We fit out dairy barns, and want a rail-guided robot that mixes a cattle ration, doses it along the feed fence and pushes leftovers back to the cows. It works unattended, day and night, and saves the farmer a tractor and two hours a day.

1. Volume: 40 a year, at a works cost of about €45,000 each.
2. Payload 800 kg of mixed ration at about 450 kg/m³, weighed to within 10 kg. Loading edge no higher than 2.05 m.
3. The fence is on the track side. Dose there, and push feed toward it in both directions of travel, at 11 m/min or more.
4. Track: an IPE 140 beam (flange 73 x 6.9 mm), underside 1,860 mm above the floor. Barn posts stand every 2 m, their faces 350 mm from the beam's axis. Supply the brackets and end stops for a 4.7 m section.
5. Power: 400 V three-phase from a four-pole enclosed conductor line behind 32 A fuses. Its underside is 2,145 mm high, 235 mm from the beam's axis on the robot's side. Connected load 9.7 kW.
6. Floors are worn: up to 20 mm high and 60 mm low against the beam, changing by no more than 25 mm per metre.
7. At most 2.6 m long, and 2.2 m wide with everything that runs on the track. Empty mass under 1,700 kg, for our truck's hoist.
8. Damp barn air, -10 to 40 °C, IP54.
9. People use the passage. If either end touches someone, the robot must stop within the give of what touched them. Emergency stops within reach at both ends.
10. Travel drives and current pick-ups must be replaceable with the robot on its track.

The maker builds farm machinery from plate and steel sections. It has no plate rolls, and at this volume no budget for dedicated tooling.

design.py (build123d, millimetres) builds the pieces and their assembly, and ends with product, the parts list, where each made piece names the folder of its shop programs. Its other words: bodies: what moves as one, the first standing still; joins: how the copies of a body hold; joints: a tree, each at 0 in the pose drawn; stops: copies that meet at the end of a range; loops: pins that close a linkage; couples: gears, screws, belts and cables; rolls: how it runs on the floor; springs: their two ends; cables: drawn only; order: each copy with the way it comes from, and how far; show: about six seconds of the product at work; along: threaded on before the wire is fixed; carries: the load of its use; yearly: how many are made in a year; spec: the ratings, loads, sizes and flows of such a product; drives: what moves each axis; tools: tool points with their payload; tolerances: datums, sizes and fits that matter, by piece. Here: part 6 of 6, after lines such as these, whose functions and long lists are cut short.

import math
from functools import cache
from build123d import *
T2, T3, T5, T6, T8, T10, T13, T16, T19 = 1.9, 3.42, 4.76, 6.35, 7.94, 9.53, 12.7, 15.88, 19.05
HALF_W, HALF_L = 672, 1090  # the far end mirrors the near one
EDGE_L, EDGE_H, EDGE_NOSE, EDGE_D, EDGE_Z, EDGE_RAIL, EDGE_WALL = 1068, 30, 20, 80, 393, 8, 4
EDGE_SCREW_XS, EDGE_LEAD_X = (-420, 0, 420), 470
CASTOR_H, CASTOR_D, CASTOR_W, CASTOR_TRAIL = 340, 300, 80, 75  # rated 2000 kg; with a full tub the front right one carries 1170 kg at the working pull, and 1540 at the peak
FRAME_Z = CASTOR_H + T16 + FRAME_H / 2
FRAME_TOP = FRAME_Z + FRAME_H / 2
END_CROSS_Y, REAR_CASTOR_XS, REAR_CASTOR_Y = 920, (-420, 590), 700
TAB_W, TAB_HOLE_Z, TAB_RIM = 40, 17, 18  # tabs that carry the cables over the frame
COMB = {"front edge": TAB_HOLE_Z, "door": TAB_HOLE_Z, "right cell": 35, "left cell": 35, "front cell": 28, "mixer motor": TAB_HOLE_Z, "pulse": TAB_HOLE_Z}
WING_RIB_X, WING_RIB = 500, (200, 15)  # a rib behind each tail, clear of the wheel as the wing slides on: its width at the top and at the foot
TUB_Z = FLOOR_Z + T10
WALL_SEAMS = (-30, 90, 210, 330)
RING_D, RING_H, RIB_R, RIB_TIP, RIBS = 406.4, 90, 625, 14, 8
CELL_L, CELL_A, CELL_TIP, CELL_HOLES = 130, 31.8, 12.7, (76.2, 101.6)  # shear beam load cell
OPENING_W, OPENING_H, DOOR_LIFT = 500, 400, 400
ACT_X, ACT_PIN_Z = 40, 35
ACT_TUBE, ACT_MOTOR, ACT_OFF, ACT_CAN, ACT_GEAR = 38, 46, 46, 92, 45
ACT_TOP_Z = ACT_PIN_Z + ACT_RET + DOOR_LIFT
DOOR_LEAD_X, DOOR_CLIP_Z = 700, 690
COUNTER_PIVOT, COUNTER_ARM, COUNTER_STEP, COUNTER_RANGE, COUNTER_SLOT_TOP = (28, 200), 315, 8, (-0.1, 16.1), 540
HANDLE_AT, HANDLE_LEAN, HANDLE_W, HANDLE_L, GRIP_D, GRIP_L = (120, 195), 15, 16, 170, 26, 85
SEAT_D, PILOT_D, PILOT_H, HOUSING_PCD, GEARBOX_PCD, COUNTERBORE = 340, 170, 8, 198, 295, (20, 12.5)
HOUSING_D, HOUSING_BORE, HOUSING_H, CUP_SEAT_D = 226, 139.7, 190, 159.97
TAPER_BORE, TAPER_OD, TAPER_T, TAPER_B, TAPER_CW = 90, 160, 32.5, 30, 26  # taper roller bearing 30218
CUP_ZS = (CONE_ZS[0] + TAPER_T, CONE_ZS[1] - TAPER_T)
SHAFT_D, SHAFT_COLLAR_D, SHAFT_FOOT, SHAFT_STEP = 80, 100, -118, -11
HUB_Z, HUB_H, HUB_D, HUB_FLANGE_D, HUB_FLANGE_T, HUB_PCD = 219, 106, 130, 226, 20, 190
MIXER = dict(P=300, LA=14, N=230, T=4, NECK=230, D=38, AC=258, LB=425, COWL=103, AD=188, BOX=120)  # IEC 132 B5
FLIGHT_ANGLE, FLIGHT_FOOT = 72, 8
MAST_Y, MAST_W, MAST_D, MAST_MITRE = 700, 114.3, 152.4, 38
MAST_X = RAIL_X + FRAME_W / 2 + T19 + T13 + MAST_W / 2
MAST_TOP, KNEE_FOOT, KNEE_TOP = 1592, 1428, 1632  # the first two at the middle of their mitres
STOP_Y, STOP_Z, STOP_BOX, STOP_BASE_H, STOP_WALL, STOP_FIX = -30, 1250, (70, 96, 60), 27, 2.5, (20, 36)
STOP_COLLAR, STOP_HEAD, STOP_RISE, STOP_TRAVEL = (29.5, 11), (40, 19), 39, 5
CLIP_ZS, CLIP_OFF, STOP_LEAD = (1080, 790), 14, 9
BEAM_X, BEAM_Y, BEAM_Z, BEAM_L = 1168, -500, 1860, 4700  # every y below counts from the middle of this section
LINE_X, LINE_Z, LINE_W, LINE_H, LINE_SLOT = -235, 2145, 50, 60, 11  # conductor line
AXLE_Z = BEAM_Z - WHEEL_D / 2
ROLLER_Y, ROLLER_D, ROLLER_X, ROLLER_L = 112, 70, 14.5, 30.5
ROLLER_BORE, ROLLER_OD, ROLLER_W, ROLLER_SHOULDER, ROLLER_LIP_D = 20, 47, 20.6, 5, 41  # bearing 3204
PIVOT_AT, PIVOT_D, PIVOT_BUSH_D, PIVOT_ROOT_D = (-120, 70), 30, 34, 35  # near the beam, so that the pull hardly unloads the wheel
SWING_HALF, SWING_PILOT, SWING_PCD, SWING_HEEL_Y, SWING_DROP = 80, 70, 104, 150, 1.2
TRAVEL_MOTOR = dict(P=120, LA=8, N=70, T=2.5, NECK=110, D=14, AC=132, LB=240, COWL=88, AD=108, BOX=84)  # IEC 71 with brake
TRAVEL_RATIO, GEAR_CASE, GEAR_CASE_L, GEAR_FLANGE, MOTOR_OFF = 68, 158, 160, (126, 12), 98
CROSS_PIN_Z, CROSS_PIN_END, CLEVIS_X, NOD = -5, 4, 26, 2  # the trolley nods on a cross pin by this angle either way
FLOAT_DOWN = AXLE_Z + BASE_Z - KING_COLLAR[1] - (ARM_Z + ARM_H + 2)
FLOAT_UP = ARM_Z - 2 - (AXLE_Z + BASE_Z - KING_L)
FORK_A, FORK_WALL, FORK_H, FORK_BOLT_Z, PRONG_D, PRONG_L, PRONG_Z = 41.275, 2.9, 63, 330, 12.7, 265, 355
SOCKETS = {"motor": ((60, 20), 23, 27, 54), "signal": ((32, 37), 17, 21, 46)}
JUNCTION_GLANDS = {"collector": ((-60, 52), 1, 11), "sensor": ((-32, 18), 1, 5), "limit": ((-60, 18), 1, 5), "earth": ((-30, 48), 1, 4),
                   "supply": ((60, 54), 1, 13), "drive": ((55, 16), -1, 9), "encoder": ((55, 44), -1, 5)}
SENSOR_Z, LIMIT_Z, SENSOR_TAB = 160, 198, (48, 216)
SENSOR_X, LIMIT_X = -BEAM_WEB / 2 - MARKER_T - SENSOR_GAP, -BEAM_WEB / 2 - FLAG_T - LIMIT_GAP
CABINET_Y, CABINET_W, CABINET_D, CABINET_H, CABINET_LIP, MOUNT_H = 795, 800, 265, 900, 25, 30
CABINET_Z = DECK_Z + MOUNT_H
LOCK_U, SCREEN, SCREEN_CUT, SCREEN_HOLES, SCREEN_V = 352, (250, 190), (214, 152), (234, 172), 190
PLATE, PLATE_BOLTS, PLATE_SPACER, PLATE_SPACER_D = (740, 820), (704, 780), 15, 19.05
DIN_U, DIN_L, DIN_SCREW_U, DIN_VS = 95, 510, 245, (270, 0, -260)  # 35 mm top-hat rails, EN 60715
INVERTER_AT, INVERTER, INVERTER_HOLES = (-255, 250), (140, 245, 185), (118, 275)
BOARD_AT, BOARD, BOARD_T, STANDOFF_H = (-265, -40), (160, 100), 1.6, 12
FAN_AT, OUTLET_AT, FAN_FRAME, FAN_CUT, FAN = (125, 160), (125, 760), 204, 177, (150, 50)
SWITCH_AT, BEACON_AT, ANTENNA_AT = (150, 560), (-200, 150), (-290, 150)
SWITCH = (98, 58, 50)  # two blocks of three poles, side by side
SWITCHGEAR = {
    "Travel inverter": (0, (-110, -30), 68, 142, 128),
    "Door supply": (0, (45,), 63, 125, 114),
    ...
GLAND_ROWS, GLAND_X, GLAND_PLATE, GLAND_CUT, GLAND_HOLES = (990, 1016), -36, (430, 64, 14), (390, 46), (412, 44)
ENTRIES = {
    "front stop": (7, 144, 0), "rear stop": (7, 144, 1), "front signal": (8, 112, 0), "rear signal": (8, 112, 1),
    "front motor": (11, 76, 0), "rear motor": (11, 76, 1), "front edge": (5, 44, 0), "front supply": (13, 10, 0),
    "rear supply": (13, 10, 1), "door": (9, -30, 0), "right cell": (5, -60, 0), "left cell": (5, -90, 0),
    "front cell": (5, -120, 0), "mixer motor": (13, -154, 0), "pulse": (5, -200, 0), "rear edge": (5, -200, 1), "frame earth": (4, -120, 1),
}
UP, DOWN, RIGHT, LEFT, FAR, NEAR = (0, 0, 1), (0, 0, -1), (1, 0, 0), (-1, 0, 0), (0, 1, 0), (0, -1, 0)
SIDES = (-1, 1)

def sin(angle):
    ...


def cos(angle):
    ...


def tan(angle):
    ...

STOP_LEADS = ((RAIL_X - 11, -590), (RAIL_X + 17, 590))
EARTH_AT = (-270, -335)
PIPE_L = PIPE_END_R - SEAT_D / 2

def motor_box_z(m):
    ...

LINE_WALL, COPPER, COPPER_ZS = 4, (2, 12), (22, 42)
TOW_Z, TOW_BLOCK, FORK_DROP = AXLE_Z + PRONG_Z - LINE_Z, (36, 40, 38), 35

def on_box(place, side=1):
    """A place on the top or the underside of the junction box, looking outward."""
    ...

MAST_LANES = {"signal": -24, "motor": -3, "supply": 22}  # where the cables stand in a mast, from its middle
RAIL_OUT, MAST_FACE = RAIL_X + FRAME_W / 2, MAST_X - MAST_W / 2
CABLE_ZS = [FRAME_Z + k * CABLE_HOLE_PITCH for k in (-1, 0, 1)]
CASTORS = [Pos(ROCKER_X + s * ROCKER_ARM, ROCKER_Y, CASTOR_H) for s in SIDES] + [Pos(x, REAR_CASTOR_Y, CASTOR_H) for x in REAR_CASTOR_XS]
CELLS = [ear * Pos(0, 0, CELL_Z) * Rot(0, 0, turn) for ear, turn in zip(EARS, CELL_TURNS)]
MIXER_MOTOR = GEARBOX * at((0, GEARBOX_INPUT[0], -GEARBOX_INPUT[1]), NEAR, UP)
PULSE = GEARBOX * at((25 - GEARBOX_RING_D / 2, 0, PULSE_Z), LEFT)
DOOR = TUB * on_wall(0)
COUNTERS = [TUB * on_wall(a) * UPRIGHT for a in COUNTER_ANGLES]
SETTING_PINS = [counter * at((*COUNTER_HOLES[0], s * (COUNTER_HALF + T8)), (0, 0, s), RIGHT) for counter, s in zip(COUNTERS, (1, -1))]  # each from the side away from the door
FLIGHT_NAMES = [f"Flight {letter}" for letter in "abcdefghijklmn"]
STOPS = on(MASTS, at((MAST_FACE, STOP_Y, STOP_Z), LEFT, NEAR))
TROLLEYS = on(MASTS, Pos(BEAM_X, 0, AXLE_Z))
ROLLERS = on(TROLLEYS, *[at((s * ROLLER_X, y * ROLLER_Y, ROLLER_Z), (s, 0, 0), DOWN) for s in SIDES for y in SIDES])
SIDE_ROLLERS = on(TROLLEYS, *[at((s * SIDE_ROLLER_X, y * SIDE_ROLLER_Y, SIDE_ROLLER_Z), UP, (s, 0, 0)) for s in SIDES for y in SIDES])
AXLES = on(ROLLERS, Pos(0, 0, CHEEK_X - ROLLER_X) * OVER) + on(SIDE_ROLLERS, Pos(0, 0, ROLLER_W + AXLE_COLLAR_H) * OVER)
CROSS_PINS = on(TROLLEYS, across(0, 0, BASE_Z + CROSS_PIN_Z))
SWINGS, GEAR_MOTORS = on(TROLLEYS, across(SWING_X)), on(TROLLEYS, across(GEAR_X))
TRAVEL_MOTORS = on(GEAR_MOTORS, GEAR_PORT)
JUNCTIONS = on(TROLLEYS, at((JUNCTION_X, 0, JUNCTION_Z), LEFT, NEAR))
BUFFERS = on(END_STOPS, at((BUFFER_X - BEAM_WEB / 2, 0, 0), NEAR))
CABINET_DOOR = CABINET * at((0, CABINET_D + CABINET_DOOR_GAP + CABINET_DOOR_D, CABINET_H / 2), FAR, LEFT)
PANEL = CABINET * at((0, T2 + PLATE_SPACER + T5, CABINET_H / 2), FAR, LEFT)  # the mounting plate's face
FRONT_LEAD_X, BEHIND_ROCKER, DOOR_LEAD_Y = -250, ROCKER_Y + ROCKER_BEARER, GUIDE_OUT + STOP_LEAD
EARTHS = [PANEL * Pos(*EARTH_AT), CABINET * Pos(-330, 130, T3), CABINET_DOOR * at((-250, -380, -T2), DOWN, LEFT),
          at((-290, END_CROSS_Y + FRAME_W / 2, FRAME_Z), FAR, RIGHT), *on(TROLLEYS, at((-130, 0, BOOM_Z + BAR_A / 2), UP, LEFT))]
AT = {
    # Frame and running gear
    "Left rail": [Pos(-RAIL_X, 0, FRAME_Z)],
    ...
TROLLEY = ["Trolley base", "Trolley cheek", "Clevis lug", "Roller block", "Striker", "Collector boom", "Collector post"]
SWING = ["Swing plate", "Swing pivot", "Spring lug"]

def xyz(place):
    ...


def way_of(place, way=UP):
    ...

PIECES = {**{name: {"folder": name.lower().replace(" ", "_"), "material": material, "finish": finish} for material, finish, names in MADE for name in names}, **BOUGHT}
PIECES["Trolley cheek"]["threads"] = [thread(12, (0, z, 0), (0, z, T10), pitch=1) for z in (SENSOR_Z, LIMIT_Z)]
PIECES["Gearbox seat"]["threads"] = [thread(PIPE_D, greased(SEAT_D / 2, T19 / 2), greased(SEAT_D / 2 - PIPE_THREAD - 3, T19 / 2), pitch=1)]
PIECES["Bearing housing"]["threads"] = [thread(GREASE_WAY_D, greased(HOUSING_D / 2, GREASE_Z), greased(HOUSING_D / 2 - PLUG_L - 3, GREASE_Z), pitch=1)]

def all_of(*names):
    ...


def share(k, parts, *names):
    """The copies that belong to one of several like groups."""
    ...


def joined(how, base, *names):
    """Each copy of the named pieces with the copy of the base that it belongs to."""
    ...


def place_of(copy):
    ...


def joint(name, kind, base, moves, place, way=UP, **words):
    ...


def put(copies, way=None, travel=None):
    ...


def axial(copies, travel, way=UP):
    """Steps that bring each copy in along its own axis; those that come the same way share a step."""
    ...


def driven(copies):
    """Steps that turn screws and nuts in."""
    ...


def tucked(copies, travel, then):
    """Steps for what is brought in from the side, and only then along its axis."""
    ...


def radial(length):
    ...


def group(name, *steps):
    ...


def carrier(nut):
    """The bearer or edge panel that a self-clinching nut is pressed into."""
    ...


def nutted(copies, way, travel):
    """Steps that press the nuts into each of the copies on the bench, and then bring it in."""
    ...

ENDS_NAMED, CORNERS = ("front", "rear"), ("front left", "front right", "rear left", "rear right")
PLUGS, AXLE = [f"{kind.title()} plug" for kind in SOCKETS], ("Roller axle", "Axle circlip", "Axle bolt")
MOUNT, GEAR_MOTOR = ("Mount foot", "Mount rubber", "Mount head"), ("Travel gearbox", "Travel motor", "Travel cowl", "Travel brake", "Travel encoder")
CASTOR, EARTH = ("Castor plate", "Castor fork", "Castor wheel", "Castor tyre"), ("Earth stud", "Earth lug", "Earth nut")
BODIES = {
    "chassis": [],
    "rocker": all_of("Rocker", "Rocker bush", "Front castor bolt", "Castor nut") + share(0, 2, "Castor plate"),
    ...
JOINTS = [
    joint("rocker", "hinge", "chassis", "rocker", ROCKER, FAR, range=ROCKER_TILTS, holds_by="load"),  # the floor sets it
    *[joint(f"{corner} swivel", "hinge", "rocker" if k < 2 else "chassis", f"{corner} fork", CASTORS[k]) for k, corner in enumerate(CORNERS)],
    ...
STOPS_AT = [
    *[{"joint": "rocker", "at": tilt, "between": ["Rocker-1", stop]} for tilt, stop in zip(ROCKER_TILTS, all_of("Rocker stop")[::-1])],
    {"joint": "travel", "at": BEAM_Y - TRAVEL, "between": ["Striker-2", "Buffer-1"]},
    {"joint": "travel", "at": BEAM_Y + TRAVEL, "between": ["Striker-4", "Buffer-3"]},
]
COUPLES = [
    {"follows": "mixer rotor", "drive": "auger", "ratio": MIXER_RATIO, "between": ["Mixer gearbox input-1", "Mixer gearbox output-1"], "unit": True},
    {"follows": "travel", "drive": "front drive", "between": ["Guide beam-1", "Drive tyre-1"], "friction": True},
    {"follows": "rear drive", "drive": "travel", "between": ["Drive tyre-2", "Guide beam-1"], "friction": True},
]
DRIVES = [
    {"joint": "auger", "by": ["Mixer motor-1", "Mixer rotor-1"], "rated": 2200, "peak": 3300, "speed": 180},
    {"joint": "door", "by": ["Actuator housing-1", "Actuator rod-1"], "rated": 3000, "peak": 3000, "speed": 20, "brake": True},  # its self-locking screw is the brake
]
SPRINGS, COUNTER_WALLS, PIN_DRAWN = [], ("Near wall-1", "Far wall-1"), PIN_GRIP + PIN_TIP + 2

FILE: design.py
for k, end in enumerate(ENDS_NAMED):
    n, king, trolley, swing = k + 1, f"{end} king pin", f"{end} trolley", f"{end} swing"
    BODIES[king] = share(k, 2, "King pin", "King pin washer", "King pin bolt, thread lock", "Cross pin bush")
    BODIES[trolley] = share(k, 2, *TROLLEY, "Cross pin", "Cross pin circlip", "Roller bearing inner", "Side roller inner", "Swing bush", "Pressure spring", "Spring guide",
                            "Release bolt", "Release nut", "Fork sleeve", "Fork prong", "Fork bolt", "Fork nut", "Post plug", "Current collector", "Junction plate",
                            "Boom screw, thread lock", "Junction box", "Junction lid", "Junction screw", *PLUGS, "Track sensor", "Limit sensor", "Limit nut")
    BODIES[trolley] += share(k, 4, *AXLE) + share(2 + k, 4, *AXLE) + [f"Sensor nut-{n}"] + share(4 + k, 6, *EARTH)
    BODIES[swing] = share(k, 2, *SWING, *GEAR_MOTOR, "Swing circlip", "Gear motor screw")
    BODIES[f"{end} drive wheel"] = share(k, 2, "Travel output", "Wheel key", "Drive wheel", "Drive tyre", "Wheel washer", "Wheel screw, thread lock")
    BODIES[f"{end} rotor"] = share(k, 2, "Travel rotor")
    BODIES[f"{end} stop button"] = share(k, 2, "Emergency stop button")
    knife, pin = f"counter knife {n}", f"setting pin {n}"
    BODIES[knife], BODIES[pin] = share(k, 2, "Counter knife", "Grip"), share(k, 2, "Setting pin", "Setting pin handle")
    JOINTS += [
        joint(pin, "slide", "chassis", pin, SETTING_PINS[k], range=[0, PIN_DRAWN], comes_out=True),  # only while its button lets the balls in
        joint(knife, "hinge", "chassis", knife, COUNTERS[k] * Pos(*COUNTER_PIVOT), range=list(COUNTER_RANGE), after={pin: PIN_DRAWN},
              holds_by=[f"Setting pin-{n}", f"Counter knife-{n}"]),
        # The beam's height above the floor sets the float; the king pin also lets the trolley swivel in a bend of the track
        joint(f"{end} float", "slide", "chassis", king, TROLLEYS[k], range=[-FLOAT_DOWN, FLOAT_UP], holds_by="load"),
        joint(f"{end} nod", "hinge", king, trolley, CROSS_PINS[k], range=[-NOD, NOD], holds_by="load"),
        joint(swing, "hinge", trolley, swing, SWINGS[k] * Pos(*PIVOT_AT), range=[-SWING_DROP, 0]),
        joint(f"{end} drive", "hinge", swing, f"{end} drive wheel", GEAR_MOTORS[k]),
        joint(f"{end} rotor", "hinge", swing, f"{end} rotor", TRAVEL_MOTORS[k]),
        joint(f"{end} stop button", "slide", "chassis", f"{end} stop button", STOPS[k], DOWN, range=[0, STOP_TRAVEL],
              holds_by=[f"Emergency stop button-{n}", f"Emergency stop lid-{n}"]),
    ]
    STOPS_AT += [
        *[{"joint": knife, "at": angle, "between": [f"Counter knife-{n}", COUNTER_WALLS[k]]} for angle in COUNTER_RANGE],
        {"joint": f"{end} float", "at": -FLOAT_DOWN, "between": [f"King pin-{n}", f"King pin bush-{2 * n - 1}"]},
        {"joint": f"{end} float", "at": FLOAT_UP, "between": [f"King pin washer-{n}", f"King pin bush-{2 * n}"]},
        *[{"joint": f"{end} nod", "at": s * NOD, "between": [f"Trolley base-{n}", f"King pin-{n}"]} for s in SIDES],
        {"joint": swing, "at": -SWING_DROP, "between": [f"Swing plate-{n}", f"Trolley base-{n}"]},
        {"joint": swing, "at": 0, "between": [f"Drive tyre-{n}", "Guide beam-1"]},
    ]
    COUPLES.append({"follows": f"{end} rotor", "drive": f"{end} drive", "ratio": TRAVEL_RATIO, "between": [f"Travel rotor-{n}", f"Travel output-{n}"], "unit": True})
    DRIVES.append({"joint": f"{end} drive", "by": [f"Travel motor-{n}", f"Travel rotor-{n}"], "rated": 165, "peak": 250, "speed": 120, "brake": True})
    SPRINGS.append({"copy": f"Pressure spring-{n}", "from": [trolley, xyz(AT["Pressure spring"][k])], "to": [swing, xyz(AT["Spring lug"][k])]})
    for m in range(4):
        roller = f"{end} roller {m + 1}"
        BODIES[roller] = share(4 * k + m, 8, "Roller", "Roller bearing outer", "Roller circlip")
        JOINTS.append(joint(roller, "hinge", trolley, roller, ROLLERS[4 * k + m]))
        COUPLES.append({"follows": roller, "drive": "travel", "between": [BODIES[roller][0], "Guide beam-1"], "friction": True})
        side_roller = f"{end} side roller {m + 1}"
        BODIES[side_roller] = share(4 * k + m, 8, "Side roller")
        JOINTS.append(joint(side_roller, "hinge", trolley, side_roller, SIDE_ROLLERS[4 * k + m]))

JOINS = [
    *joined("weld", "Left rail", "Cross member", "Rocker bearer"),
    *joined("weld", "Right rail", "Cross member", "Rocker bearer", "Mast seat", "Pusher seat"),
    *[[pad, "Cross member-2", "weld"] for pad in all_of("Castor pad") + share(0, 2, "Deck bearer")],
    ["Castor pad-2", "Right rail-1", "weld"],
    *joined("weld", "Right rail", "Wing pad"),
    ["Wing pad-2", "Cross member-3", "weld"],
    *[[copy, base, "weld"] for copy, base in zip(all_of("Cell pad"), ("Rocker bearer-1", "Right rail-1", "Left rail-1"))],
    *[[stop, bearer, "weld"] for stop in all_of("Rocker stop") for bearer in all_of("Rocker bearer")],
    *[[copy, "Rocker bearer-1", "weld"] for copy in all_of("Deck post") + share(1, 2, "Deck bearer")],
    *[[copy, "Cross member-1", "weld"] for copy in share(0, 2, "Bumper stay") + share(1, 2, "Deck bearer")],
    *[[copy, "Cross member-3", "weld"] for copy in share(1, 2, "Bumper stay") + share(0, 2, "Deck bearer")],
    *[[copy, base, "weld"] for copy, base in zip(all_of("Deck support", "Cable comb", "Cable tab"),
                                                 ("Cross member-1", "Cross member-2", "Cross member-1", "Rocker bearer-2", "Rocker bearer-2", "Right rail-1"))],
    *[[stud, base, "weld"] for stud, base in zip(all_of("Earth stud"), ("Mounting plate-1", "Cabinet floor-1", "Cabinet door-1", "Cross member-3", *all_of("Collector boom")))],
    *[[nut, carrier(nut), "press"] for nut in all_of("Bearer nut", "Sheet nut")],
    *[[nut, "Right rail-1" if place_of(nut).position.X > 0 else "Left rail-1", "crimp"] for nut in all_of("Rail nut")],
    *joined("press", "Cable comb", "Comb grommet"),
    *joined("press", "Cable tab", "Tab grommet"),
    *joined("press", "Right rail", "Rail grommet", "Rail edge guard"),
    *[[plug, f"{side} rail-1", "press"] for plug, side in zip(all_of("Rail plug"), ("Left", "Right", "Left"))],
    *joined("press", "Mast", "Mast grommet"),
    *joined("press", "Collector post", "Post plug"),
    *joined("press", "Hanger arm", "Hanger plug"),
    *joined("snap", "Cabinet shell", "Filter fan", "Exit filter"),
    *joined("press", "Rocker", "Rocker bush"),
    *joined("snap", "Rocker pin", "Rocker circlip"),
    *joined("glue", "Castor wheel", "Castor tyre"),  # bonded by their maker
    *joined("weld", "Pusher blade", "Pusher hanger"),
    *joined("weld", "Castor wing", "Wing plate", "Wing rib"),
    *joined("weld", "Wing plate", "Wing rib"),
    *joined("sew", "Apron", "Foot hem", "Side hem"),
    *joined("weld", "Tub floor", "Door wall", "Far wall", "Near wall", "Support ring", "Floor rib", "Gearbox seat", "Near guide", "Far guide", "Pipe tab"),
    *[[lug, wall_copy, "weld"] for lug, wall_copy in zip(all_of("Lifting lug"), all_of("Door wall", "Far wall", "Near wall"))],
    *joined("weld", "Door wall", "Far wall", "Near wall", "Near guide", "Far guide"),
    *joined("weld", "Far wall", "Near wall"),
    *joined("weld", "Support ring", "Ring flange", "Floor rib"),
    *joined("weld", "Door bridge", "Near guide", "Far guide"),
    *[[copy, wall_copy, "weld"] for k, wall_copy in enumerate(COUNTER_WALLS) for copy in share(k, 2, "Counter cheek", "Counter cap", "Counter rib")],
    *joined("weld", "Counter cap", "Counter cheek"),
    *joined("weld", "Counter cheek", "Counter rib"),
    *joined("weld", "Door", "Door lug"),
    *joined("press", "Counter knife", "Grip"),
    *joined("press", "Auger shaft", "Taper inner ring", "Auger hub"),
    *joined("press", "Auger hub", "Auger dowel"),
    *joined("press", "Bearing housing", "Taper outer ring", "Foot seal"),
    *joined("press", "Bearing cover", "Shaft seal"),
    *joined("weld", "Core tube", "Drive plate", "Cap ring", "Floor scraper", *FLIGHT_NAMES),
    *[[f"{a}-1", f"{b}-1", "weld"] for a, b in zip(FLIGHT_NAMES, FLIGHT_NAMES[1:])],
    *joined("weld", "Flight a", "Floor scraper", "Kicker"),
    *joined("weld", "Mast", "Mast foot", "Mast doubler", "Knee"),
    *joined("weld", "Knee", "Knee cap", "Arm flange", "Arm web"),
    *joined("weld", "Arm web", "Arm flange"),
    *joined("weld", "Arm sleeve", "Arm flange"),
    *joined("press", "Arm sleeve", "King pin bush"),
    *joined("weld", "Trolley base", "Trolley cheek", "Clevis lug"),
    *joined("weld", "Trolley cheek", "Roller block", "Striker"),
    *joined("press", "King pin", "Cross pin bush"),
    *joined("snap", "Cross pin", "Cross pin circlip"),
    *[[f"Collector boom-{n}", f"Trolley cheek-{2 * n - 1}", "weld"] for n in (1, 2)],
    *joined("weld", "Collector boom", "Collector post"),
    *joined("weld", "Fork sleeve", "Fork prong"),
    *joined("press", "Trolley cheek", "Swing bush"),
    *joined("press", "Roller", "Roller bearing outer"),
    *joined("snap", "Roller", "Roller circlip"),
    *joined("snap", "Roller axle", "Axle circlip"),
    *joined("snap", "Swing pivot", "Swing circlip"),
    *joined("weld", "Swing plate", "Swing pivot", "Spring lug"),
    *joined("weld", "Hanger upright", "Hanger foot", "Hanger arm"),
    *joined("weld", "Bracket arm", "Post plate"),
    *joined("clamp", "Conductor housing", "Line clip"),
    *joined("weld", "Cabinet shell", "Cabinet floor", "Cabinet roof", "Plate spacer", "Hinge frame leaf"),
    *joined("weld", "Cabinet door", "Hinge door leaf", "Door frame rail", "Door frame upright"),
    *joined("glue", "Door seal", "Door frame rail", "Door frame upright"),
    *joined("glue", "Touch panel", "Touch glass"),
    *[[copy, f"DIN rail-{row + 1}", "snap"] for name, (row, *_) in SWITCHGEAR.items() for copy in all_of(name)],
]


def fitted(seat, bore, band):
    """A piece's drawing, from a point on the face that it seats on and one in the bore that is held to a band."""
    return {"general": "ISO 2768-mK", "datums": [list(seat), list(bore)], "features": [{"at": list(bore), "size": band, "ra": 1.6}]}


TOLERANCES = {
    "Auger hub": fitted((10 - HUB_D / 2, 0, 0), (0, -SHAFT_D / 2, HUB_H / 2), "H7"),
    "Bearing housing": fitted((0, PILOT_D / 2 + 3, 0), (0, CUP_SEAT_D / 2, CUP_ZS[0] - TAPER_CW / 2), "JS7"),
    "Roller": fitted((0, ROLLER_D / 2 - 5, 0), (0, ROLLER_OD / 2 - 0.01, ROLLER_SHOULDER + ROLLER_W / 2), "JS7"),
}


def earthed(k):
    stud, lug, nut = share(k, 6, *EARTH)
    return [*axial([stud], 15), *axial([lug], 15), *driven([nut])]


def mast_steps(k):
    own = lambda *names: share(k, 2, *names)
    flanges, bushes = own("Arm flange"), own("King pin bush")
    return [group(f"{ENDS_NAMED[k]} arm", put(own("Arm web")), put(flanges[:1], DOWN, 20), put(flanges[1:], UP, 20), put(own("Arm sleeve"), UP, 100)),  # it is bored now
            group(f"{ENDS_NAMED[k]} mast", put(own("Mast")), put(own("Mast foot"), LEFT, 20), put(own("Mast doubler"), RIGHT, 120), put(own("Knee"), RIGHT, 20),
                  put(own("Knee cap"), UP, 20), put([f"@{ENDS_NAMED[k]} arm"], RIGHT, 20),
                  *axial(bushes + own("Mast grommet"), 30), put(own("Cable cleat"), UP, 320), *driven(own("Cleat screw")), put(own("Emergency stop base"), LEFT, 20), *driven(own("Stop screw")),
                  put(own("Emergency stop lid", "Emergency stop button"), LEFT, 30), put(own("Cable clip"), LEFT, 20), *driven(all_of("Clip screw")[2 * k:2 * k + 2])),
            put([f"@{ENDS_NAMED[k]} mast"], RIGHT, 60), *driven(own("Mast bolt"))]


def trolley_steps(k):
    own, end = (lambda *names: share(k, 2, *names)), ENDS_NAMED[k]
    rollers = []
    for n in range(4 * k + 1, 4 * k + 5):
        outward = way_of(ROLLERS[n - 1])
        rollers += [group(f"roller {n}", put([f"Roller-{n}"]), put([f"Roller bearing outer-{n}", f"Roller bearing inner-{n}"], outward, 30),
                          put([f"Roller circlip-{n}"], outward, 10), put([f"Roller axle-{n}"], outward, 45), *axial([f"Axle circlip-{n}"], 10)),
                    {"put": [f"@roller {n}"], "path": [xyz(Vector(outward) * -10), [0, 0, 120]]}, *driven([f"Axle bolt-{n}"])]
    for n in range(4 * k + 1, 4 * k + 5):
        axle, circlip, bolt = share(len(ROLLERS) + n - 1, len(AXLES), *AXLE)
        rollers += [group(f"side roller {n}", put([axle]), put([f"Side roller-{n}", f"Side roller inner-{n}"], DOWN, 30), *axial([circlip], 10)),
                    put([f"@side roller {n}"], DOWN, 20), *driven([bolt])]
    return [group(f"{end} drive", put(own("Swing plate")), put(own("Swing pivot"), RIGHT, 30), put(own("Spring lug"), LEFT, 20),
                  put(own(*GEAR_MOTOR, "Travel output", "Travel rotor"), LEFT, 110), *driven(own("Gear motor screw")), put(own("Wheel key"), UP, 10)),
            group(f"{end} fork", put(own("Fork sleeve")), *[put([prong], (0, s, 0), 20) for s, prong in zip(SIDES, own("Fork prong"))]),
            group(f"{end} king pin", put(own("King pin")), *axial(own("Cross pin bush"), 15)),
            group(f"{end} junction", put(own("Junction plate")), put(own("Junction box", "Junction lid"), LEFT, 20), *driven(own("Junction screw"))),
            group(f"{end} trolley", put(own("Trolley base")), put(own("Clevis lug"), DOWN, 20), put(own("Trolley cheek"), UP, 20), put(own("Roller block"), UP, 50),
                  *axial(own("Striker"), 20), put(own("Collector boom"), LEFT, 20), put(own("Collector post"), UP, 40), *axial(own("Swing bush"), 15),
                  put([f"@{end} king pin"], DOWN, 40), put(own("Cross pin"), RIGHT, 110), *axial(own("Cross pin circlip"), 10),
                  put(own("Drive wheel", "Drive tyre"), UP, 300), put([f"@{end} drive"], LEFT, 330),
                  *axial(own("Swing circlip"), 10), put(own("Wheel washer"), RIGHT, 40), *driven(own("Wheel screw, thread lock")),
                  group(f"{end} spring", put(own("Spring guide")), put(own("Pressure spring"), UP, 100)),
                  put([f"@{end} spring"], FAR, 60),  # it goes in squeezed by a spring clamp
                  *driven(own("Release bolt", "Release nut")), put(own("Track sensor", "Limit sensor"), LEFT, 45), put([f"Sensor nut-{k + 1}", *own("Limit nut")], LEFT, 30), *earthed(4 + k),
                  put([f"@{end} junction"], LEFT, 170), put(own("Boom screw, thread lock"), UP, 45), put(own(*PLUGS), UP, 20), put([f"@{end} fork"], UP, 70),
                  put(own("Post plug"), UP, 20), *rollers),
            put([f"@{end} trolley"], UP, 220), put(own("King pin washer"), DOWN, 20), *driven(own("King pin bolt, thread lock"))]


ORDER = [
    # Frame and running gear
    put(["Left rail-1"]), put(all_of("Cross member", "Rocker bearer"), RIGHT, 50), put(["Right rail-1"], RIGHT, 50), put(all_of("Castor pad", "Wing pad"), DOWN, 30),
    put(all_of("Cell pad", "Rocker stop", "Deck post", "Deck support", "Cable comb", "Cable tab"), UP, 30), *nutted(all_of("Deck bearer"), UP, 30),
    put(all_of("Mast seat"), RIGHT, 30), put(["Pusher seat-1"], LEFT, 30), *axial(all_of("Bumper stay"), 30), *earthed(3),
    *axial(all_of("Rail nut", "Rail plug", "Rail edge guard", "Rail grommet", "Tab grommet", "Comb grommet"), 30),
    group("rocker", put(["Rocker-1"]), *axial(all_of("Rocker bush"), 15), *[put(share(k, 4, *CASTOR), DOWN, 30) for k in (0, 1)],
          *[step for k in (0, 1) for step in tucked(share(k, 2, "Front castor bolt"), 37, lambda p: (2 * (p.X - CASTORS[k].position.X), 0, 0))], *driven(all_of("Castor nut"))),
    put(["@rocker"], DOWN, 120), put(share(0, 2, "Rocker shim"), UP, 80), put(["Rocker pin-1"], FAR, 390), *axial(share(1, 2, "Rocker shim"), 15), *axial(all_of("Rocker circlip"), 15),
    *[put(share(k, 4, *CASTOR), DOWN, 30) for k in (2, 3)],
    *[step for k, x in enumerate(REAR_CASTOR_XS) for step in tucked(share(k, 2, "Rear castor bolt"), 27, lambda p: (2 * (p.X - x), 0, 0))],
    group("pusher", put(["Pusher blade-1"]), put(["Pusher hanger-1"], LEFT, 220), put(["Pusher lip-1"], RIGHT, 40), *axial(all_of("Lip strip"), 20),
          *driven(share(0, 2, "Lip screw", "Lip nut"))),
    put(["@pusher"], DOWN, 130), *driven(all_of("Pusher bolt")),
    group("wing", put(["Castor wing-1"]), put(["Wing plate-1"], UP, 20), put(all_of("Wing rib"), LEFT, 40), put(["Wing lip-1"], RIGHT, 40),
          *axial(all_of("Wing strip"), 20), *driven(share(1, 2, "Lip screw", "Lip nut"))),
    put(["@wing"], RIGHT, 380),  # its bolts go up between the ribs and the wheel, the outer ones first
    *[{"put": [bolt], "path": [[0, 0, -27], [WING_RIB_X + 25 - place_of(bolt).position.X, 0, 0], [0, 0, -CASTOR_D]]} for bolt in all_of("Wing bolt")[::-1]],
    put(all_of("Load cell"), UP, 30), *driven(all_of("Cell bolt")), put(all_of("Cell sleeve"), UP, 30), put(all_of("Cell cushion"), UP, 50),
    # Panels, decks and apron
    *nutted(["Side panel-1"], LEFT, 60), *nutted(["Apron corner panel-1", "Corner panel-2"], LEFT, 200), *nutted(["Corner panel-1", "Corner panel-3"], RIGHT, 200),
    *[step for k, (bar, way) in enumerate((("Front bumper bar-1", NEAR), ("Rear bumper bar-1", FAR))) for step in (
        group(f"{ENDS_NAMED[k]} bumper", put([bar]), *axial([nut for nut in all_of("Sheet nut") if carrier(nut) == bar], 8),
              put(share(k, 2, "Safety edge rail", "Safety edge"), way, 20), *driven(share(k, 2, "Edge screw"))),
        put([f"@{ENDS_NAMED[k]} bumper"], way, 60))],
    *driven(all_of("Panel bolt")), put(all_of("Front deck", "Rear deck"), UP, 40), *driven(all_of("Deck screw")),
    group("apron", put(["Apron-1"]), put(["Foot hem-1"], (-1, -1, 0), 30), put(["Side hem-1"], NEAR, 20)), put(["@apron"], (-1, -1, 0), 60),
    put(["Apron strip-1"], (-1, -1, 0), 60), *driven(all_of("Apron screw")),
    # Tub with its drive
    group("auger bearing", put(["Bearing housing-1"]), *axial(["Grease plug-1"], 12), put(["Housing O-ring-1"], DOWN, 15),
          group("shaft", put(["Auger shaft-1"]), put(["Taper inner ring-1", "Taper outer ring-1"], UP, 320)), put(["@shaft"], DOWN, 340), put(["Foot seal-1"], DOWN, 140),
          put(["Bearing spacer-1"], UP, 290), put(["Bearing shim-1"], UP, 190), put(["Taper inner ring-2", "Taper outer ring-2"], UP, 190), put(["Seal sleeve-1"], UP, 150),
          group("cover", put(["Bearing cover-1"]), put(["Shaft seal-1"], DOWN, 40), put(["Cover O-ring-1"], DOWN, 15)), put(["@cover"], UP, 150), *driven(all_of("Bearing cover screw")),
          *axial(all_of("Auger key"), 20), group("hub", put(["Auger hub-1"]), put(all_of("Auger dowel"), UP, 20)), put(["@hub"], UP, 120),
          put(["Hub washer-1"], UP, 20), *driven(["Hub bolt, thread lock-1"])),
    group("ring", put(["Support ring-1"]), put(["Ring flange-1"], DOWN, 30)),
    group("tub", put(["Tub floor-1"]), put(["Gearbox seat-1"], DOWN, 30), put(["@ring"], DOWN, 30), put(all_of("Floor rib", "Pipe tab"), DOWN, RING_H + 5),
          *[put([copy], (cos(a + 60), sin(a + 60), 0.2), 300) for copy, a in zip(all_of("Door wall", "Far wall", "Near wall"), WALL_SEAMS)],
          put(all_of("Near guide", "Far guide"), (1, 0, 0.2), 150), put(["Door bridge-1"], UP, 60), *axial(all_of("Counter cheek"), 30, RIGHT),
          *axial(all_of("Counter cap", "Counter rib", "Lifting lug"), 30, RIGHT), *axial(["Grease pipe-1"], PIPE_L + 20), *axial(["Grease nipple-1"], 10),
          put(["@auger bearing"], UP, 1500), *driven(all_of("Housing screw")),
          put(all_of("Mixer gearbox", "Mixer gearbox output", "Mixer gearbox input"), DOWN, 130), *tucked(all_of("Gearbox bolt"), RING_H - 2, radial(200)),
          put(all_of("Mixer motor", "Mixer cowl", "Mixer rotor"), FAR, 100), *tucked(all_of("Mixer motor bolt"), 37, lambda p: Vector(p.X, 0, 0) * 2),
          put(["Pulse sensor-1"], LEFT, 30), put(["Sensor nut-3"], LEFT, 40)),
    put(["@tub"], UP, 450), *tucked(all_of("Rebound ring", "Cell washer", "Cover spacer"), 15, radial(80)),
    *tucked(all_of("Cell cover"), 80, radial(40)), *tucked(all_of("Load bolt"), 122, radial(60)),
    # Auger
    group("auger", put(["Core tube-1"]), put(["Drive plate-1"], DOWN, 260), *axial(["Cap ring-1"], 20),
          *axial(all_of(*FLIGHT_NAMES), 160, (cos(FLIGHT_ANGLE / 2), sin(FLIGHT_ANGLE / 2), 0)), put(["Floor scraper-1"], (1, -0.2, 0), 30),
          *axial(["Kicker-1"], 20, FAR), *axial(all_of("Auger knife"), 20), *driven(all_of("Knife bolt", "Knife nut"))),
    put(["@auger"], UP, 1350), *driven(all_of("Auger bolt")), *axial(["Core cap-1"], 20), *driven(all_of("Cap screw, thread lock")),
    # Door and counter knives
    group("door", put(["Door-1"]), *axial(["Door lug-1"], 20, RIGHT)), put(["@door"], (1, 0, 0), 160),
    *axial(all_of("Door slide"), 120, RIGHT), *driven(all_of("Slide screw")), *axial(all_of("Slide washer"), 15), *driven(all_of("Slide nut")),
    *axial(all_of("Door guard"), 70, RIGHT), *driven(all_of("Guard screw")), *axial(["Door cable clip-1"], 20), *driven(["Clip screw-5"]),
    group("eye", put(["Actuator eye-1"]), put(["Eye nut-1"], way_of(DOOR), 80)), put(["@eye"], way_of(DOOR, DOWN), 70), *driven(["Eye nut-2"]),
    put(all_of("Actuator housing", "Actuator motor", "Actuator rod"), way_of(DOOR, RIGHT), 80), *driven(all_of("Actuator bolt", "Actuator nut")),
    *[step for k in range(2) for step in (
        group(f"counter knife {k + 1}", put(share(k, 2, "Counter knife")), *axial(share(k, 2, "Grip"), GRIP_L)),
        put([f"@counter knife {k + 1}"], way_of(COUNTERS[k], RIGHT), 150))],
    *driven(all_of("Counter knife bolt", "Counter knife nut")), *axial(all_of("Setting pin", "Setting pin handle"), PIN_DRAWN),
    # Cabinet
    *[put(share(k, 4, *MOUNT), UP, 30) for k in range(4)], *driven(all_of("Mount nut")),
    group("mounting plate", put(["Mounting plate-1"]), *earthed(0), put(all_of("DIN rail", "Mixer inverter", "Standoff"), FAR, 20), *driven(all_of("Switchgear screw, nylon patch")),
          put(["Weighing and door board-1"], FAR, 20), *driven(all_of("Board screw")),
          put(all_of(*SWITCHGEAR), FAR, 20)),
    group("cabinet door", put(["Cabinet door-1"]), put(all_of("Hinge door leaf"), RIGHT, 20), put(all_of("Door frame rail"), NEAR, 40), put(all_of("Door frame upright"), NEAR, 40),
          *earthed(2), put(["Door seal-1"], NEAR, 40), put(all_of("Touch panel", "Touch glass"), FAR, 50), *driven(all_of("Screen screw")), put(all_of("Lock housing", "Lock spindle"), FAR, 50), put(["Panel nut-1"], NEAR, 40),
          put(["Lock tongue-1"], NEAR, 20), *driven(["Lock screw-1"])),
    group("cabinet", put(["Cabinet floor-1"]), *earthed(1), put(["Cabinet shell-1"], UP, 40), put(["Cabinet roof-1"], UP, 40), put(all_of("Plate spacer"), FAR, 30),
          put(all_of("Hinge frame leaf"), RIGHT, 20), *tucked(all_of("Gland plate", "Gland screw"), 40, lambda p: (0, 300, 0)), *driven(all_of("Gland nut"))),
    put(["@cabinet"], UP, 30), *tucked(all_of("Mount screw"), 40, lambda p: (0, 300, 0)), put(["@mounting plate"], FAR, 280), *driven(all_of("Plate bolt")),
    *axial(all_of("Filter fan", "Exit filter"), 60),
    put(["Main switch plate-1", "Main switch knob-1"], LEFT, 20), *tucked(["Main switch-1"], -40, lambda p: (0, 200, 0)), put(all_of("Beacon base", "Beacon lens"), UP, 20), put(["Antenna-1"], UP, 20),
    *tucked(["Panel nut-2", "Antenna nut-1"], 40, lambda p: (0, 200, 0)), {"put": ["@cabinet door"], "path": [[18, 0, 0], [0, 80, 0]]}, put(all_of("Hinge pin"), UP, 70),
    # Masts, trolleys and track; on site the track is hung first, and the robot is run onto its end with the release bolts screwed down
    *mast_steps(0), *mast_steps(1), *trolley_steps(0), *trolley_steps(1),
    group("track", put(["Guide beam-1"]), put(all_of("Hanger foot"), UP, 20), put(all_of("Hanger upright"), UP, 20), put(all_of("Hanger arm"), LEFT, 40),
          *driven(all_of("Hanger bolt", "Hanger nut")), put(all_of("Line clip"), DOWN, 60), *driven(all_of("Line clip nut")),
          *axial(all_of("Hanger plug"), 20), put(all_of("Conductor housing", "Conductor strip", "Mains terminal box"), FAR, BEAM_L),
          put(all_of("Bracket arm"), UP, 20), put(all_of("Post plate"), RIGHT, 20), put(all_of("Bracket clamp"), UP, 20), put(all_of("Bracket rod"), UP, 140),
          *axial(all_of("Bracket nut"), 45), put(all_of("Track marker", "Limit flag"), LEFT, 40), *driven(all_of("Marker screw, thread lock"))),
    put(["@track"], FAR, BEAM_L), *axial(all_of("End stop"), 40, RIGHT), *driven(all_of("End stop bolt", "End stop nut")),
    *[put(share(k, 4, "Buffer foot", "Buffer"), way_of(place), 30) for k, place in enumerate(BUFFERS)], *driven(all_of("Buffer nut")),
    # The collectors go in at the line's open end, over the lowered forks; these are then raised round their tow blocks and bolted
    *[{**put([copy], NEAR, BEAM_L), "aside": {fork: [0, 0, -FORK_DROP] for fork in all_of("Fork sleeve", "Fork prong")}} for copy in all_of("Current collector")[::-1]],
    *driven(all_of("Fork bolt", "Fork nut")), put(["Line end cap-1"], NEAR, 40), *driven(["Line cap screw-1"]),
]


def rounded(d, points, body="chassis"):
    """The way of a cable along straight runs, with bends of three and a half diameters."""
    path, r = [Vector(xyz(p)) for p in points], 3.5 * d
    ways = [(b - a).normalized() for a, b in zip(path, path[1:])]
    through = [(path[0], ways[0])]
    for corner, a, b in zip(path[1:], ways, ways[1:]):
        half = a.get_angle(b) / 2
        through += [(corner - a * r * tan(half), a), (corner + (b - a).normalized() * r * (1 / cos(half) - 1), (a + b).normalized()), (corner + b * r * tan(half), b)]
    return [[body, xyz(p), xyz(way)] for p, way in through + [(path[-1], ways[-1])]]


def cable(d, through, finish="black rubber"):
    return {"d": d, "finish": finish, "through": through}


def entering(name, points, before=(), finish="black rubber"):
    """A cable that runs on from the points, up through its grommet, to the row of terminals."""
    d, x, row = ENTRIES[name]
    y, end_x, end = GLAND_ROWS[row], x - 16 * row, (PANEL * Pos(0, DIN_VS[2] - SWITCHGEAR["Terminal row"][3] / 2, 25)).position
    rise = [(x, y, points[-1][2]), (x, y, CABINET_Z + 60 + 22 * row), (end_x, end.Y, CABINET_Z + 95 + 22 * row), (end_x, end.Y, end.Z)]
    return cable(d, [*before, *rounded(d, [*points, *rise])], finish)


def on_door(*points):
    return [tuple(xyz(DOOR * Pos(*p))) for p in points]


def combed(name, y):
    """Where a cable lines up with its grommet in the comb."""
    return ENTRIES[name][1], y, FRAME_TOP + COMB[name]


def gland(name, out=0):
    """A point before a gland of the junction box, in the frame of its trolley."""
    place, side, _ = JUNCTION_GLANDS[name]
    return tuple(xyz(TROLLEYS[0].inverse() * JUNCTIONS[0] * on_box(place, side) * Pos(0, 0, out)))


def earth_lead(k, *outs):
    return [tuple(xyz(EARTHS[k] * Pos(24 + out, 0, 5))) for out in outs]


def cell_lead(k):
    return [tuple(xyz(CELLS[k] * Pos(CELL_L - CELL_TIP + 8 + out, 0, CELL_A / 2))) for out in (0, 40)]


def panel_wire(d, *points, finish="grey rubber"):
    """In the frame of the mounting plate: across, up, and out from its face."""
    return cable(d, rounded(d, [PANEL * Pos(*p) for p in points]), finish)


def top(name, u, w, side=1):
    return u, DIN_VS[SWITCHGEAR[name][0]] + side * SWITCHGEAR[name][3] / 2, w


def bottom(name, u, w):
    return top(name, u, w, -1)


def jumper(d, start, v, end):
    return panel_wire(d, start, (start[0], v, start[2]), (end[0], v, end[2]), end)


# Supply rails
#   400 V three-phase, 25 A, behind the barn's 32 A fuses, residual current breaker and lockable line isolator. Two feeds, each in fixed wiring with no plug:
#     conductor line > collector > junction box > supply cable 4 x 4 mm2 > its own shrouded terminals > its own three poles of the main switch.
#     They are bridged only behind the switch, so with it off neither feeds the other. The line isolator is locked before a junction box is opened or a collector drawn.
#   400 V for the drives, 20 A: main switch > two contactors in series, held by the safety relay > breakers > inverters and door supply.
#   24 V for the door, 10 A: travel breaker > door supply, which holds a starting or stalled motor to that current > the board's relays. It falls with the contactors.
#   24 V for the controls, 10 A, of which 2.5 are drawn: main switch > control breaker > power supply > circuit protector, whose eight channels feed all that follows.
#     2 A each: controller with radio and touch panel; safety relay with contactors, stop buttons and edges.
#     1 A each: the front trolley's sensors, and the rear one's, through plugs of 3 A and cores of 0.34 mm2; pulse sensor; lamp; fan;
#     the board, whose relay coils get it through a contact of the safety relay.
#   5 V, 0.3 A: the board's own converter, for the load cells and its chips.
# Consumers
#   Mixer motor, 15 A (23 A peak): 7.5 kW inverter, cable "mixer motor" 4 x 2.5 mm2 with its thermistors.
#   Travel motors, 1.1 A (1.7 A peak): one 0.55 kW inverter each, cables "motor" 7 x 1 mm2.
#   Their brakes: each inverter's brake output, in series with an auxiliary contact of both contactors on the DC side, in the same cables.
#   Encoders to the travel inverters, track sensors to the controller, limit sensors to the safety relay: cables "signal". Pulse sensor to the controller: cable "pulse".
#   Door actuator, 7 A, and its potentiometer: the board's two relays and an analogue input, cable "door" 2 x 1.5 + 3 x 0.25 mm2.
#   Three load cells: the board's summing amplifier, cables "cell".
#   Two stop buttons and two safety edges: both channels of the safety relay, cables "stop" and "edge".
#   The safety relay opens the safe torque off of all three inverters at once, and drops the contactors, and with them the brakes and the door's supply.
#   Cabinet fan, 0.5 A: from the 24 V terminals. Each motor's fan sits on its own shaft.
#   Earth comes from the line's fourth pole to each motor by its cable, and to a stud of its own on each trolley, the frame, the cabinet, its door and its mounting plate.
# Each cable but the two supply cables is plugged in at the terminal row, and those of the masts at the trolleys too;
# they are pulled through mast and rail by a draw wire before their plugs go on.
LOOPS = {  # top and left-most point of the loop; lanes in the rail, front and rear; level past the bumper stay
    "supply": ((805, 1962), (660, 1775), (612, 630), 374),
    "motor": ((800, 1980), (645, 1770), (612, 630), 392),
    "signal": ((790, 1992), (632, 1765), (609, 632), 444),
}
OVER_FRAME, GREEN_YELLOW = FRAME_TOP + TAB_HOLE_Z, "#9ab82a rubber"
CABLES = []
for k, end in enumerate(ENDS_NAMED):
    y, row, trolley = SIDES[k] * MAST_Y, GLAND_ROWS[k], f"{end} trolley"
    near = lambda *points: [TROLLEYS[k] * Pos(*p) for p in points]
    for n, (kind, (crest, belly, lanes, level)) in enumerate(LOOPS.items()):
        x, z = MAST_X + MAST_LANES[kind], CABLE_ZS[n]
        if kind in SOCKETS:
            start = [AT[f"{kind.title()} plug"][k] * Pos(0, 0, SOCKETS[kind][3] - inside) for inside in (8, 0)]
        else:
            start = near(gland(kind), gland(kind, 58))
        loop = [*[[trolley, xyz(point), xyz(UP)] for point in start], [trolley, [crest[0], start[0].position.Y, crest[1]], xyz(LEFT)],
                ["chassis", [belly[0], (y + start[0].position.Y) / 2, belly[1]], xyz(DOWN)]]
        aside = 12 * (kind == "signal")
        way = [(x, y, MAST_TOP - 50), (x, y, z), (lanes[k], y, z), (lanes[k], y + 70, z), (lanes[k], y + 170, level), (lanes[k], row - aside, level)]
        CABLES.append(entering(f"{end} {kind}", way + ([(470, row - aside, level), (300, row, level - 20)] if aside else []), loop))
    (lead_x, lead_y), face, stop_y = STOP_LEADS[k], MAST_FACE - STOP_LEAD, y + STOP_Y
    CABLES.append(entering(f"{end} stop", [(face, stop_y, STOP_Z - STOP_BOX[1] / 2), (face, stop_y, 640), (lead_x, lead_y - 4, 560), (lead_x, lead_y - 4, 446), (lead_x, row, 446)]))
    CABLES.append(cable(11, rounded(11, near((LINE_X, 0, PRONG_Z - TOW_BLOCK[2] / 2), (LINE_X, 0, 290), gland("collector", 100), gland("collector")), trolley)))
    for kind, nose, z in (("sensor", SENSOR_X, SENSOR_Z), ("limit", LIMIT_X, LIMIT_Z)):
        CABLES.append(cable(5, rounded(5, near((nose - 60, 0, z), (-130, 0, z), (*gland(kind)[:2], z), gland(kind)), trolley)))
    CABLES.append(cable(4, rounded(4, [*earth_lead(4 + k, 0, 14), *near((-195, 0, 146), (-275, 0, 146), (*gland("earth")[:2], 146), gland("earth"))], trolley), GREEN_YELLOW))
    for kind, along, low in (("drive", 14, -85), ("encoder", -20, -75)):  # up into the terminal box: to the motor with its brake, and to the encoder
        d, inlet = JUNCTION_GLANDS[kind][2], TRAVEL_MOTORS[k] * Pos(TRAVEL_MOTOR["BOX"] / 2, TRAVEL_MOTOR["AD"] - 30, motor_box_z(TRAVEL_MOTOR) + along)
        through = rounded(d, [*near(gland(kind), (*gland(kind)[:2], low)), (*xyz(inlet)[:2], AXLE_Z + low), inlet], f"{end} swing")
        CABLES.append(cable(d, [[trolley, *point[1:]] for point in through[:4]] + through[4:]))

MOTOR_BOX = MIXER_MOTOR * Pos(MIXER["BOX"] / 2, -ENTRIES["mixer motor"][1], motor_box_z(MIXER))
SWITCH_U, SWITCH_V, SWITCH_W = CABINET_W / 2 - 27, SWITCH_AT[1] - CABINET_H / 2, SWITCH_AT[0] - T2 - PLATE_SPACER - T5
INVERTER_FOOT, BOARD_FOOT, ROOF_V = INVERTER_AT[1] - INVERTER[1] / 2, BOARD_AT[1] - BOARD[1] / 2, CABINET_H / 2 - 14
CABLES += [
    entering("front edge", [(EDGE_LEAD_X, -HALF_L, EDGE_Z), (EDGE_LEAD_X, -1000, EDGE_Z), (EDGE_LEAD_X, -1000, OVER_FRAME), (EDGE_LEAD_X, -380, OVER_FRAME),
                            (300, 200, 440), (44, 570, 440), combed("front edge", 640)]),
    entering("rear edge", [(-EDGE_LEAD_X, HALF_L, EDGE_Z), (-EDGE_LEAD_X, GLAND_ROWS[1], EDGE_Z)]),

    entering("door", [*on_door((ACT_X + ACT_OFF, 0, ACT_TOP_Z - 8), (ACT_X + ACT_OFF, 0, 1050), (ACT_X + ACT_OFF, DOOR_LEAD_Y + 8, 1050)),
                      (DOOR_LEAD_X, DOOR_LEAD_Y + 8, 1400), (DOOR_LEAD_X, DOOR_LEAD_Y, 1300), (DOOR_LEAD_X, DOOR_LEAD_Y, OVER_FRAME), (400, DOOR_LEAD_Y, OVER_FRAME), combed("door", 640)]),
    entering("front cell", [*cell_lead(0), (FRONT_LEAD_X, -600, OVER_FRAME), (FRONT_LEAD_X, -400, OVER_FRAME), (-300, -250, 450), (-300, 200, 450),
                            (-280, 350, FRAME_TOP + COMB["front cell"]), combed("front cell", 640)]),
    entering("right cell", [*cell_lead(1), (600, 345, 492), (480, 345, 492), combed("right cell", 620)]),
    entering("left cell", [*cell_lead(2), (-600, 345, 492), (-480, 345, 492), combed("left cell", 620)]),
    entering("mixer motor", [tuple(xyz(MOTOR_BOX)), tuple(xyz(Pos(0, 0, 110) * MOTOR_BOX)), combed("mixer motor", 600)]),
    entering("pulse", [tuple(xyz(PULSE * Pos(0, 0, 60))), tuple(xyz(PULSE * Pos(0, 0, 100))), (-200, 540, 404), combed("pulse", 630)]),
    entering("frame earth", [*earth_lead(3, 0, 30), (-190, GLAND_ROWS[1], FRAME_Z)], finish=GREEN_YELLOW),
    # In the cabinet: mains
    *[panel_wire(9, top("Terminal row", u, 25), (u, -170, 25), (SWITCH_U, -90, w), (SWITCH_U, SWITCH_V - SWITCH[1] / 2, w))
      for u, w in ((282, SWITCH_W + SWITCH[0] / 4), (302, SWITCH_W - SWITCH[0] / 4))],  # each feed to its own three poles
    panel_wire(9, (SWITCH_U, SWITCH_V + SWITCH[1] / 2, SWITCH_W), (SWITCH_U, 190, SWITCH_W), (210, 140, 62), top("Contactor", 210, 62)),
    jumper(9, bottom("Contactor", 215, 60), -85, bottom("Contactor", 135, 60)),
    jumper(9, top("Contactor", 140, 66), 125, top("Mixer breaker", -110, 46)),
    jumper(6, top("Contactor", 128, 30), 85, top("Travel breaker", -30, 30)),
    jumper(5, top("Contactor", 196, 14), 68, top("Control breaker", 60, 14)),
    panel_wire(5, bottom("Control breaker", 72, 44), (72, -70, 44), (33, -70, 44), (33, 150, 44), (94, 150, 44), bottom("Power supply", 94, 44)),
    panel_wire(5, bottom("Travel breaker", -8, 16), (-8, -72, 16), (32, -72, 16), bottom("Door supply", 32, 16)),
    panel_wire(9, bottom("Mixer breaker", -100, 45), (-100, -85, 45), (-170, -85, 45), (-170, 30, 60), (-230, 80, 100), (-230, INVERTER_FOOT, 100)),
    panel_wire(6, bottom("Travel breaker", -24, 14), (-24, -72, 14), (-70, -72, 14), (-70, 140, 14), (-90, 170, 14), bottom("Travel inverter", -90, 14)),
    panel_wire(6, bottom("Travel breaker", -24, 42), (-24, -72, 42), (22, -72, 42), (22, 140, 42), (-10, 170, 42), bottom("Travel inverter", -10, 42)),
    panel_wire(11, (-290, INVERTER_FOOT, 100), (-290, 60, 100), (-120, -170, 25), top("Terminal row", -120, 25)),
    *[panel_wire(8, bottom("Travel inverter", u, 92), (u, -110, 92), (u + 30, -185, 25), top("Terminal row", u + 30, 25)) for u in (-122, -45)],
    panel_wire(4, (EARTH_AT[0] + 24, EARTH_AT[1], 5), (-205, EARTH_AT[1], 5), (-185, -278, 20), (-150, -278, 20), finish=GREEN_YELLOW),
    cable(4, rounded(4, [*earth_lead(1, 0, 36), *[PANEL * Pos(*p) for p in ((270, -390, 108), (270, -340, 25), bottom("Terminal row", 270, 25))]]), GREEN_YELLOW),
    cable(4, [*rounded(4, [PANEL * Pos(*p) for p in ((-150, -272, 34), (-185, -272, 34), (-290, -40, 205), (-345, -40, 205), (-345, -120, 205))]),
              *rounded(4, earth_lead(2, 16, 0), "cabinet door")], GREEN_YELLOW),
    # In the cabinet: 24 V and signals
    *[panel_wire(6, bottom(name, u, 86), (u, -110, 86), (u, -185, 25), top("Terminal row", u, 25)) for name, u in (("Door supply", 60), ("Circuit protector", 100))],
    panel_wire(6, bottom("Power supply", 100, 86), top("Circuit protector", 100, 86)),
    panel_wire(4, bottom("Terminal row", 300, 25), (300, -392, 25), (355, -392, 103), (355, FAN_AT[1] - CABINET_H / 2 - FAN[0] / 2, 103)),
    jumper(5, top("Circuit protector", 108, 48), 150, bottom("Controller", 172, 48)),
    jumper(5, top("Controller", 240, 30), 350, top("Radio modem", 292, 30)),
    *[jumper(4, top("Safety relay", u, 74), v, end) for u, v, end in (  # safe torque off
        (276, 105, (-200, INVERTER_FOOT, 74)), (288, 166, bottom("Travel inverter", -102, 74)), (300, 178, bottom("Travel inverter", -22, 74)))],
    *[panel_wire(5, bottom("Contactor", u, 25), top("Terminal row", u, 25)) for u in (150, 196)],  # the brakes' circuits
    jumper(5, bottom("Controller", 190, 30), 170, top("Safety relay", 304, 30)),
    jumper(4, top("Safety relay", 276, 44), 75, top("Contactor", 226, 44)),
    jumper(4, top("Safety relay", 288, 36), 98, top("Contactor", 154, 42)),
    panel_wire(6, bottom("Safety relay", 290, 60), (290, -100, 60), (260, -185, 25), top("Terminal row", 260, 25)),
    panel_wire(6, bottom("Controller", 228, 14), (228, 180, 14), (250, 140, 14), (250, -100, 14), (225, -185, 25), top("Terminal row", 225, 25)),
    jumper(5, top("Controller", 166, 20), 380, top("Travel inverter", -15, 20)),
    jumper(5, top("Travel inverter", -45, 20), 370, top("Travel inverter", -95, 20)),
    jumper(5, top("Travel inverter", -125, 80), 402, (-210, INVERTER_AT[1] + INVERTER[1] / 2, 80)),
    *[panel_wire(6, (-150, v, 20), (u, v, 20), (u, -130, 20), (u, BOARD_FOOT + 2, STANDOFF_H + BOARD_T + 4))
      for u, v in ((-215, -240), (-260, -252), (-310, -264))],  # to the board: both supplies and bus, door, load cells
    panel_wire(4, top("Radio modem", 306, 45), (306, 345, 45), (-ANTENNA_AT[0], 400, SWITCH_W), (-ANTENNA_AT[0], ROOF_V, SWITCH_W)),
    panel_wire(5, top("Controller", 200, 50), (200, 350, 50), (-BEACON_AT[0], 400, SWITCH_W), (-BEACON_AT[0], ROOF_V, SWITCH_W)),
    cable(6, [*rounded(6, [PANEL * Pos(*p) for p in (top("Controller", 186, 52), (186, 385, 52), (120, 415, 215), (-350, 415, 215), (-350, 330, 215))]),
              ["chassis", xyz(PANEL * Pos(-345, 130, 205)), way_of(PANEL, NEAR)],
              *rounded(6, [CABINET_DOOR * Pos(*p) for p in ((-290, -130, -16), (0, -130, -16), (0, SCREEN_V - SCREEN_CUT[1] / 2 + 2, -16))], "cabinet door")], "grey rubber"),
]

product = {
    "name": "Rail-guided cattle feeding robot",
    "yearly": 40,
    "pieces": PIECES,
    "bodies": BODIES,
    "joins": JOINS,
    "joints": JOINTS,
    "stops": STOPS_AT,
    "loops": [{"between": ["track", "rear trolley"], "type": "slot", "at": xyz(AT["Current collector"][1] * Pos(0, s * 70, LINE_WALL + 10)), "axis": xyz(RIGHT), "along": xyz(FAR)}
              for s in SIDES],
    "couples": COUPLES,
    "springs": SPRINGS,
    "drives": DRIVES,
    "rolls": {"along": xyz(FAR), "wheels": [[f"{corner} wheel", tyre] for corner, tyre in zip(CORNERS, all_of("Castor tyre"))]},
    "tools": [{"on": "Tub floor-1", "at": [0, 0, TUB_Z], "payload_kg": 800}],
    "carries": [{"on": ["Tub floor-1"], "newtons": 7850}],
    "cables": CABLES,
    "order": ORDER,
    "tolerances": TOLERANCES,
    "show": [
        {"move": {"auger": 360}, "seconds": 1.5, "steady": True},
        {"move": {"auger": 600, "door": DOOR_LIFT}, "seconds": 1},
        {"move": {"auger": 1200, "front drive": -360, "roll": -628}, "seconds": 2.5},
        {"move": {"auger": 1440, "door": 0}, "seconds": 1},
    ],
    "spec": {"grams": 1500000, "volts": 400, "watts": 9700, "ip": 54, "celsius": [-10, 40], "use": "damp barn"},
}
